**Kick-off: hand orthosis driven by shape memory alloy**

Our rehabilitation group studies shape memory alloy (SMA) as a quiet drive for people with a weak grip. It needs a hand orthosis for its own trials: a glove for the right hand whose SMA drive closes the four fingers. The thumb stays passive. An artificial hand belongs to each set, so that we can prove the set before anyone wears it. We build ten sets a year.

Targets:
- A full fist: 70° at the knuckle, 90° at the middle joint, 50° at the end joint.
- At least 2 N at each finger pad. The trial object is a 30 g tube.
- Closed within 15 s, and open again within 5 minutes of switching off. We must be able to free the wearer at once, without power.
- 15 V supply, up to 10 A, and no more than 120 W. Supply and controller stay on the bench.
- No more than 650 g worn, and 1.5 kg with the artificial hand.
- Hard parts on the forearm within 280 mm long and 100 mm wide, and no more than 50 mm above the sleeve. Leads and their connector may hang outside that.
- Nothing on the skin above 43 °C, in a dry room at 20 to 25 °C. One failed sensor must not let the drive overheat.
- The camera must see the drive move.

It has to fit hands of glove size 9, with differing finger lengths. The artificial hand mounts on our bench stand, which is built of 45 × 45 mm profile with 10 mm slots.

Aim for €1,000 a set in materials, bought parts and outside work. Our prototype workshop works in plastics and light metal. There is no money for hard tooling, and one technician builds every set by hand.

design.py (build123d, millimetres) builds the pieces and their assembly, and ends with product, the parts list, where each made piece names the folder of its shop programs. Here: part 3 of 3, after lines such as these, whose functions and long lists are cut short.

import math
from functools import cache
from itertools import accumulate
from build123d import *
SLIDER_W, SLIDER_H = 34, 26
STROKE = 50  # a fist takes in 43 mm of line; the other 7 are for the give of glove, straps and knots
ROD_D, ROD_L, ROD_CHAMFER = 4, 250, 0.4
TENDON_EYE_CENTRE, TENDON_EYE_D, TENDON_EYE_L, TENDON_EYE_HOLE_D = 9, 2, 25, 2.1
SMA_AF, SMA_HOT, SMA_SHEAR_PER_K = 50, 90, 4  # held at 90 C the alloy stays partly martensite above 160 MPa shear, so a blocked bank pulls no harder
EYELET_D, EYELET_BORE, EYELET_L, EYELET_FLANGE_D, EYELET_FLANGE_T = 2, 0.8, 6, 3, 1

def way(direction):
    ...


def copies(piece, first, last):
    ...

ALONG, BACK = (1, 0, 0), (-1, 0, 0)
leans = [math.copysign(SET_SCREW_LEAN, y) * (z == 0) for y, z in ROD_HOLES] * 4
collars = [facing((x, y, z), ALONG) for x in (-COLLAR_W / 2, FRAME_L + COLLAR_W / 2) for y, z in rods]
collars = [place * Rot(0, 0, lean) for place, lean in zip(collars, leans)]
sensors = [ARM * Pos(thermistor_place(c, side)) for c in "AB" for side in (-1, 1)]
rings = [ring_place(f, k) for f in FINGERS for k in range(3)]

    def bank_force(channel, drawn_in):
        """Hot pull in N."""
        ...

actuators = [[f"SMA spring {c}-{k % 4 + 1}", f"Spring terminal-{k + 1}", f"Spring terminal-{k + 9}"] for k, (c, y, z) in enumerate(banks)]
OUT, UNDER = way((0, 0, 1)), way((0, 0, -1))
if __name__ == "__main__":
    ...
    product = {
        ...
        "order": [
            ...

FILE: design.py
            *[{"group": f"slider {c}", "steps": [
                {"put": [f"Slider-{k + 1}"]},
                {"put": [f"Eye clamp-{k + 1}"], "from": OUT, "travel": SLIDER_H},  # the eye lines it up while its glue sets
                {"put": [f"Tendon eye-{k + 1}"], "from": way(BACK), "travel": TENDON_EYE_L},
                {"put": [f"Set screw-{len(collars) + k + 1}"], "from": OUT, "travel": SLIDER_H},
                {"put": copies("Screw eye", 4 * k + 1, 4 * k + 4), "from": way(ALONG), "travel": 12}]} for k, c in enumerate("AB")],
            {"group": "actuator frame", "steps": [
                {"put": ["Base plate-1"]},
                {"put": ["Wrist plate-1", "Elbow plate-1"], "from": OUT, "travel": 10},
                *[{"put": copies(piece, 1, 4), "from": UNDER, "travel": 15} for piece in ("Frame washer", "Frame screw")],
                {"put": ["Edge padding-1"], "from": UNDER, "travel": 10},
                {"put": copies("Wrist eyelet", 1, 2), "from": way(BACK), "travel": 2 * EYELET_L},
                {"put": copies("Screw eye", 9, 16), "from": way(BACK), "travel": 12},
                {"put": ["@slider A"], "from": OUT, "travel": 40},
                {"put": ["@slider B"], "from": OUT, "travel": 40},
                {"put": copies("Guide rod", 1, 8), "from": way(ALONG), "travel": ROD_L},
                {"put": copies("Shaft collar", 1, 8), "from": way(BACK), "travel": 20},
                {"put": copies("Shaft collar", 9, 16), "from": way(ALONG), "travel": 20},
                *[{"put": [f"Set screw-{k + 1}" for k, own in enumerate(leans) if own == lean], "from": way(Vector(0, 0, 1).rotate(Axis.X, lean)), "travel": 8} for lean in sorted(set(leans))],
                *[{"put": unit, "in_place": "threaded"} for unit in actuators],  # leads and links crimped on, stretched cold, and hooked in through the eyes' gaps
                {"put": copies("Thermistor", 1, len(sensors)), "from": OUT, "travel": 15},
                *[{"put": copies(piece, 1, len(sensors)), "in_place": "wound"} for piece in ("Lead lacing", "Thermistor binding")],
                *[{"put": [copy], "from": seat, "travel": 15} for k, seat in enumerate((OUT, way((0, -1, 0))), 1) for copy in (f"Lead clip-{k}", f"Frame washer-{k + 4}", f"Frame screw-{k + 4}")],
            ]},
            {"put": ["@actuator frame"], "from": OUT, "travel": 20},
            # The tendons are now threaded and knotted, with the fingers straight, the sliders home and the eyes let out; the eyes are then slid in and locked.
            {"put": ["Lead splice-1", "Power plug-1"], "from": OUT, "travel": 20},  # they hang on the leads, behind the clips, and leave the stand with the orthosis
        ],
        "show": [
            {"move": {"slider A": STROKE}, "seconds": 1.5},
            {"move": {"slider B": STROKE}, "seconds": 1.2},
            {"move": {"slider A": 0, "slider B": 0}, "seconds": 1.5},
            {"move": {"slider A": 0.8 * STROKE, "slider B": 0.8 * STROKE}, "seconds": 1.2},
            {"move": {"slider A": 0, "slider B": 0}, "seconds": 1.2},
        ],
        "stands": False,
        "mounted": ["Support profile-1"],  # it runs on to a bench stand
        # The springs lie open, and are too hot to touch while they pull.
        "spec": {"grams": 1300, "volts": 15, "watts": 120, "hot": {unit[0]: SMA_HOT for unit in actuators}, "loads": [
            {"on": "Tendon eye-1", "newtons": bank_force("A", 0), "way": way(BACK)},
            {"on": "Tendon eyelet-6", "newtons": bank_force("A", 0) / 2, "way": list(rings[5].z_axis.direction)},  # a blocked finger's anchor
            {"on": "Palm guide-4", "newtons": bank_force("A", 0) / 2, "way": OUT},  # at the knuckle, in a fist
        ]},
    }
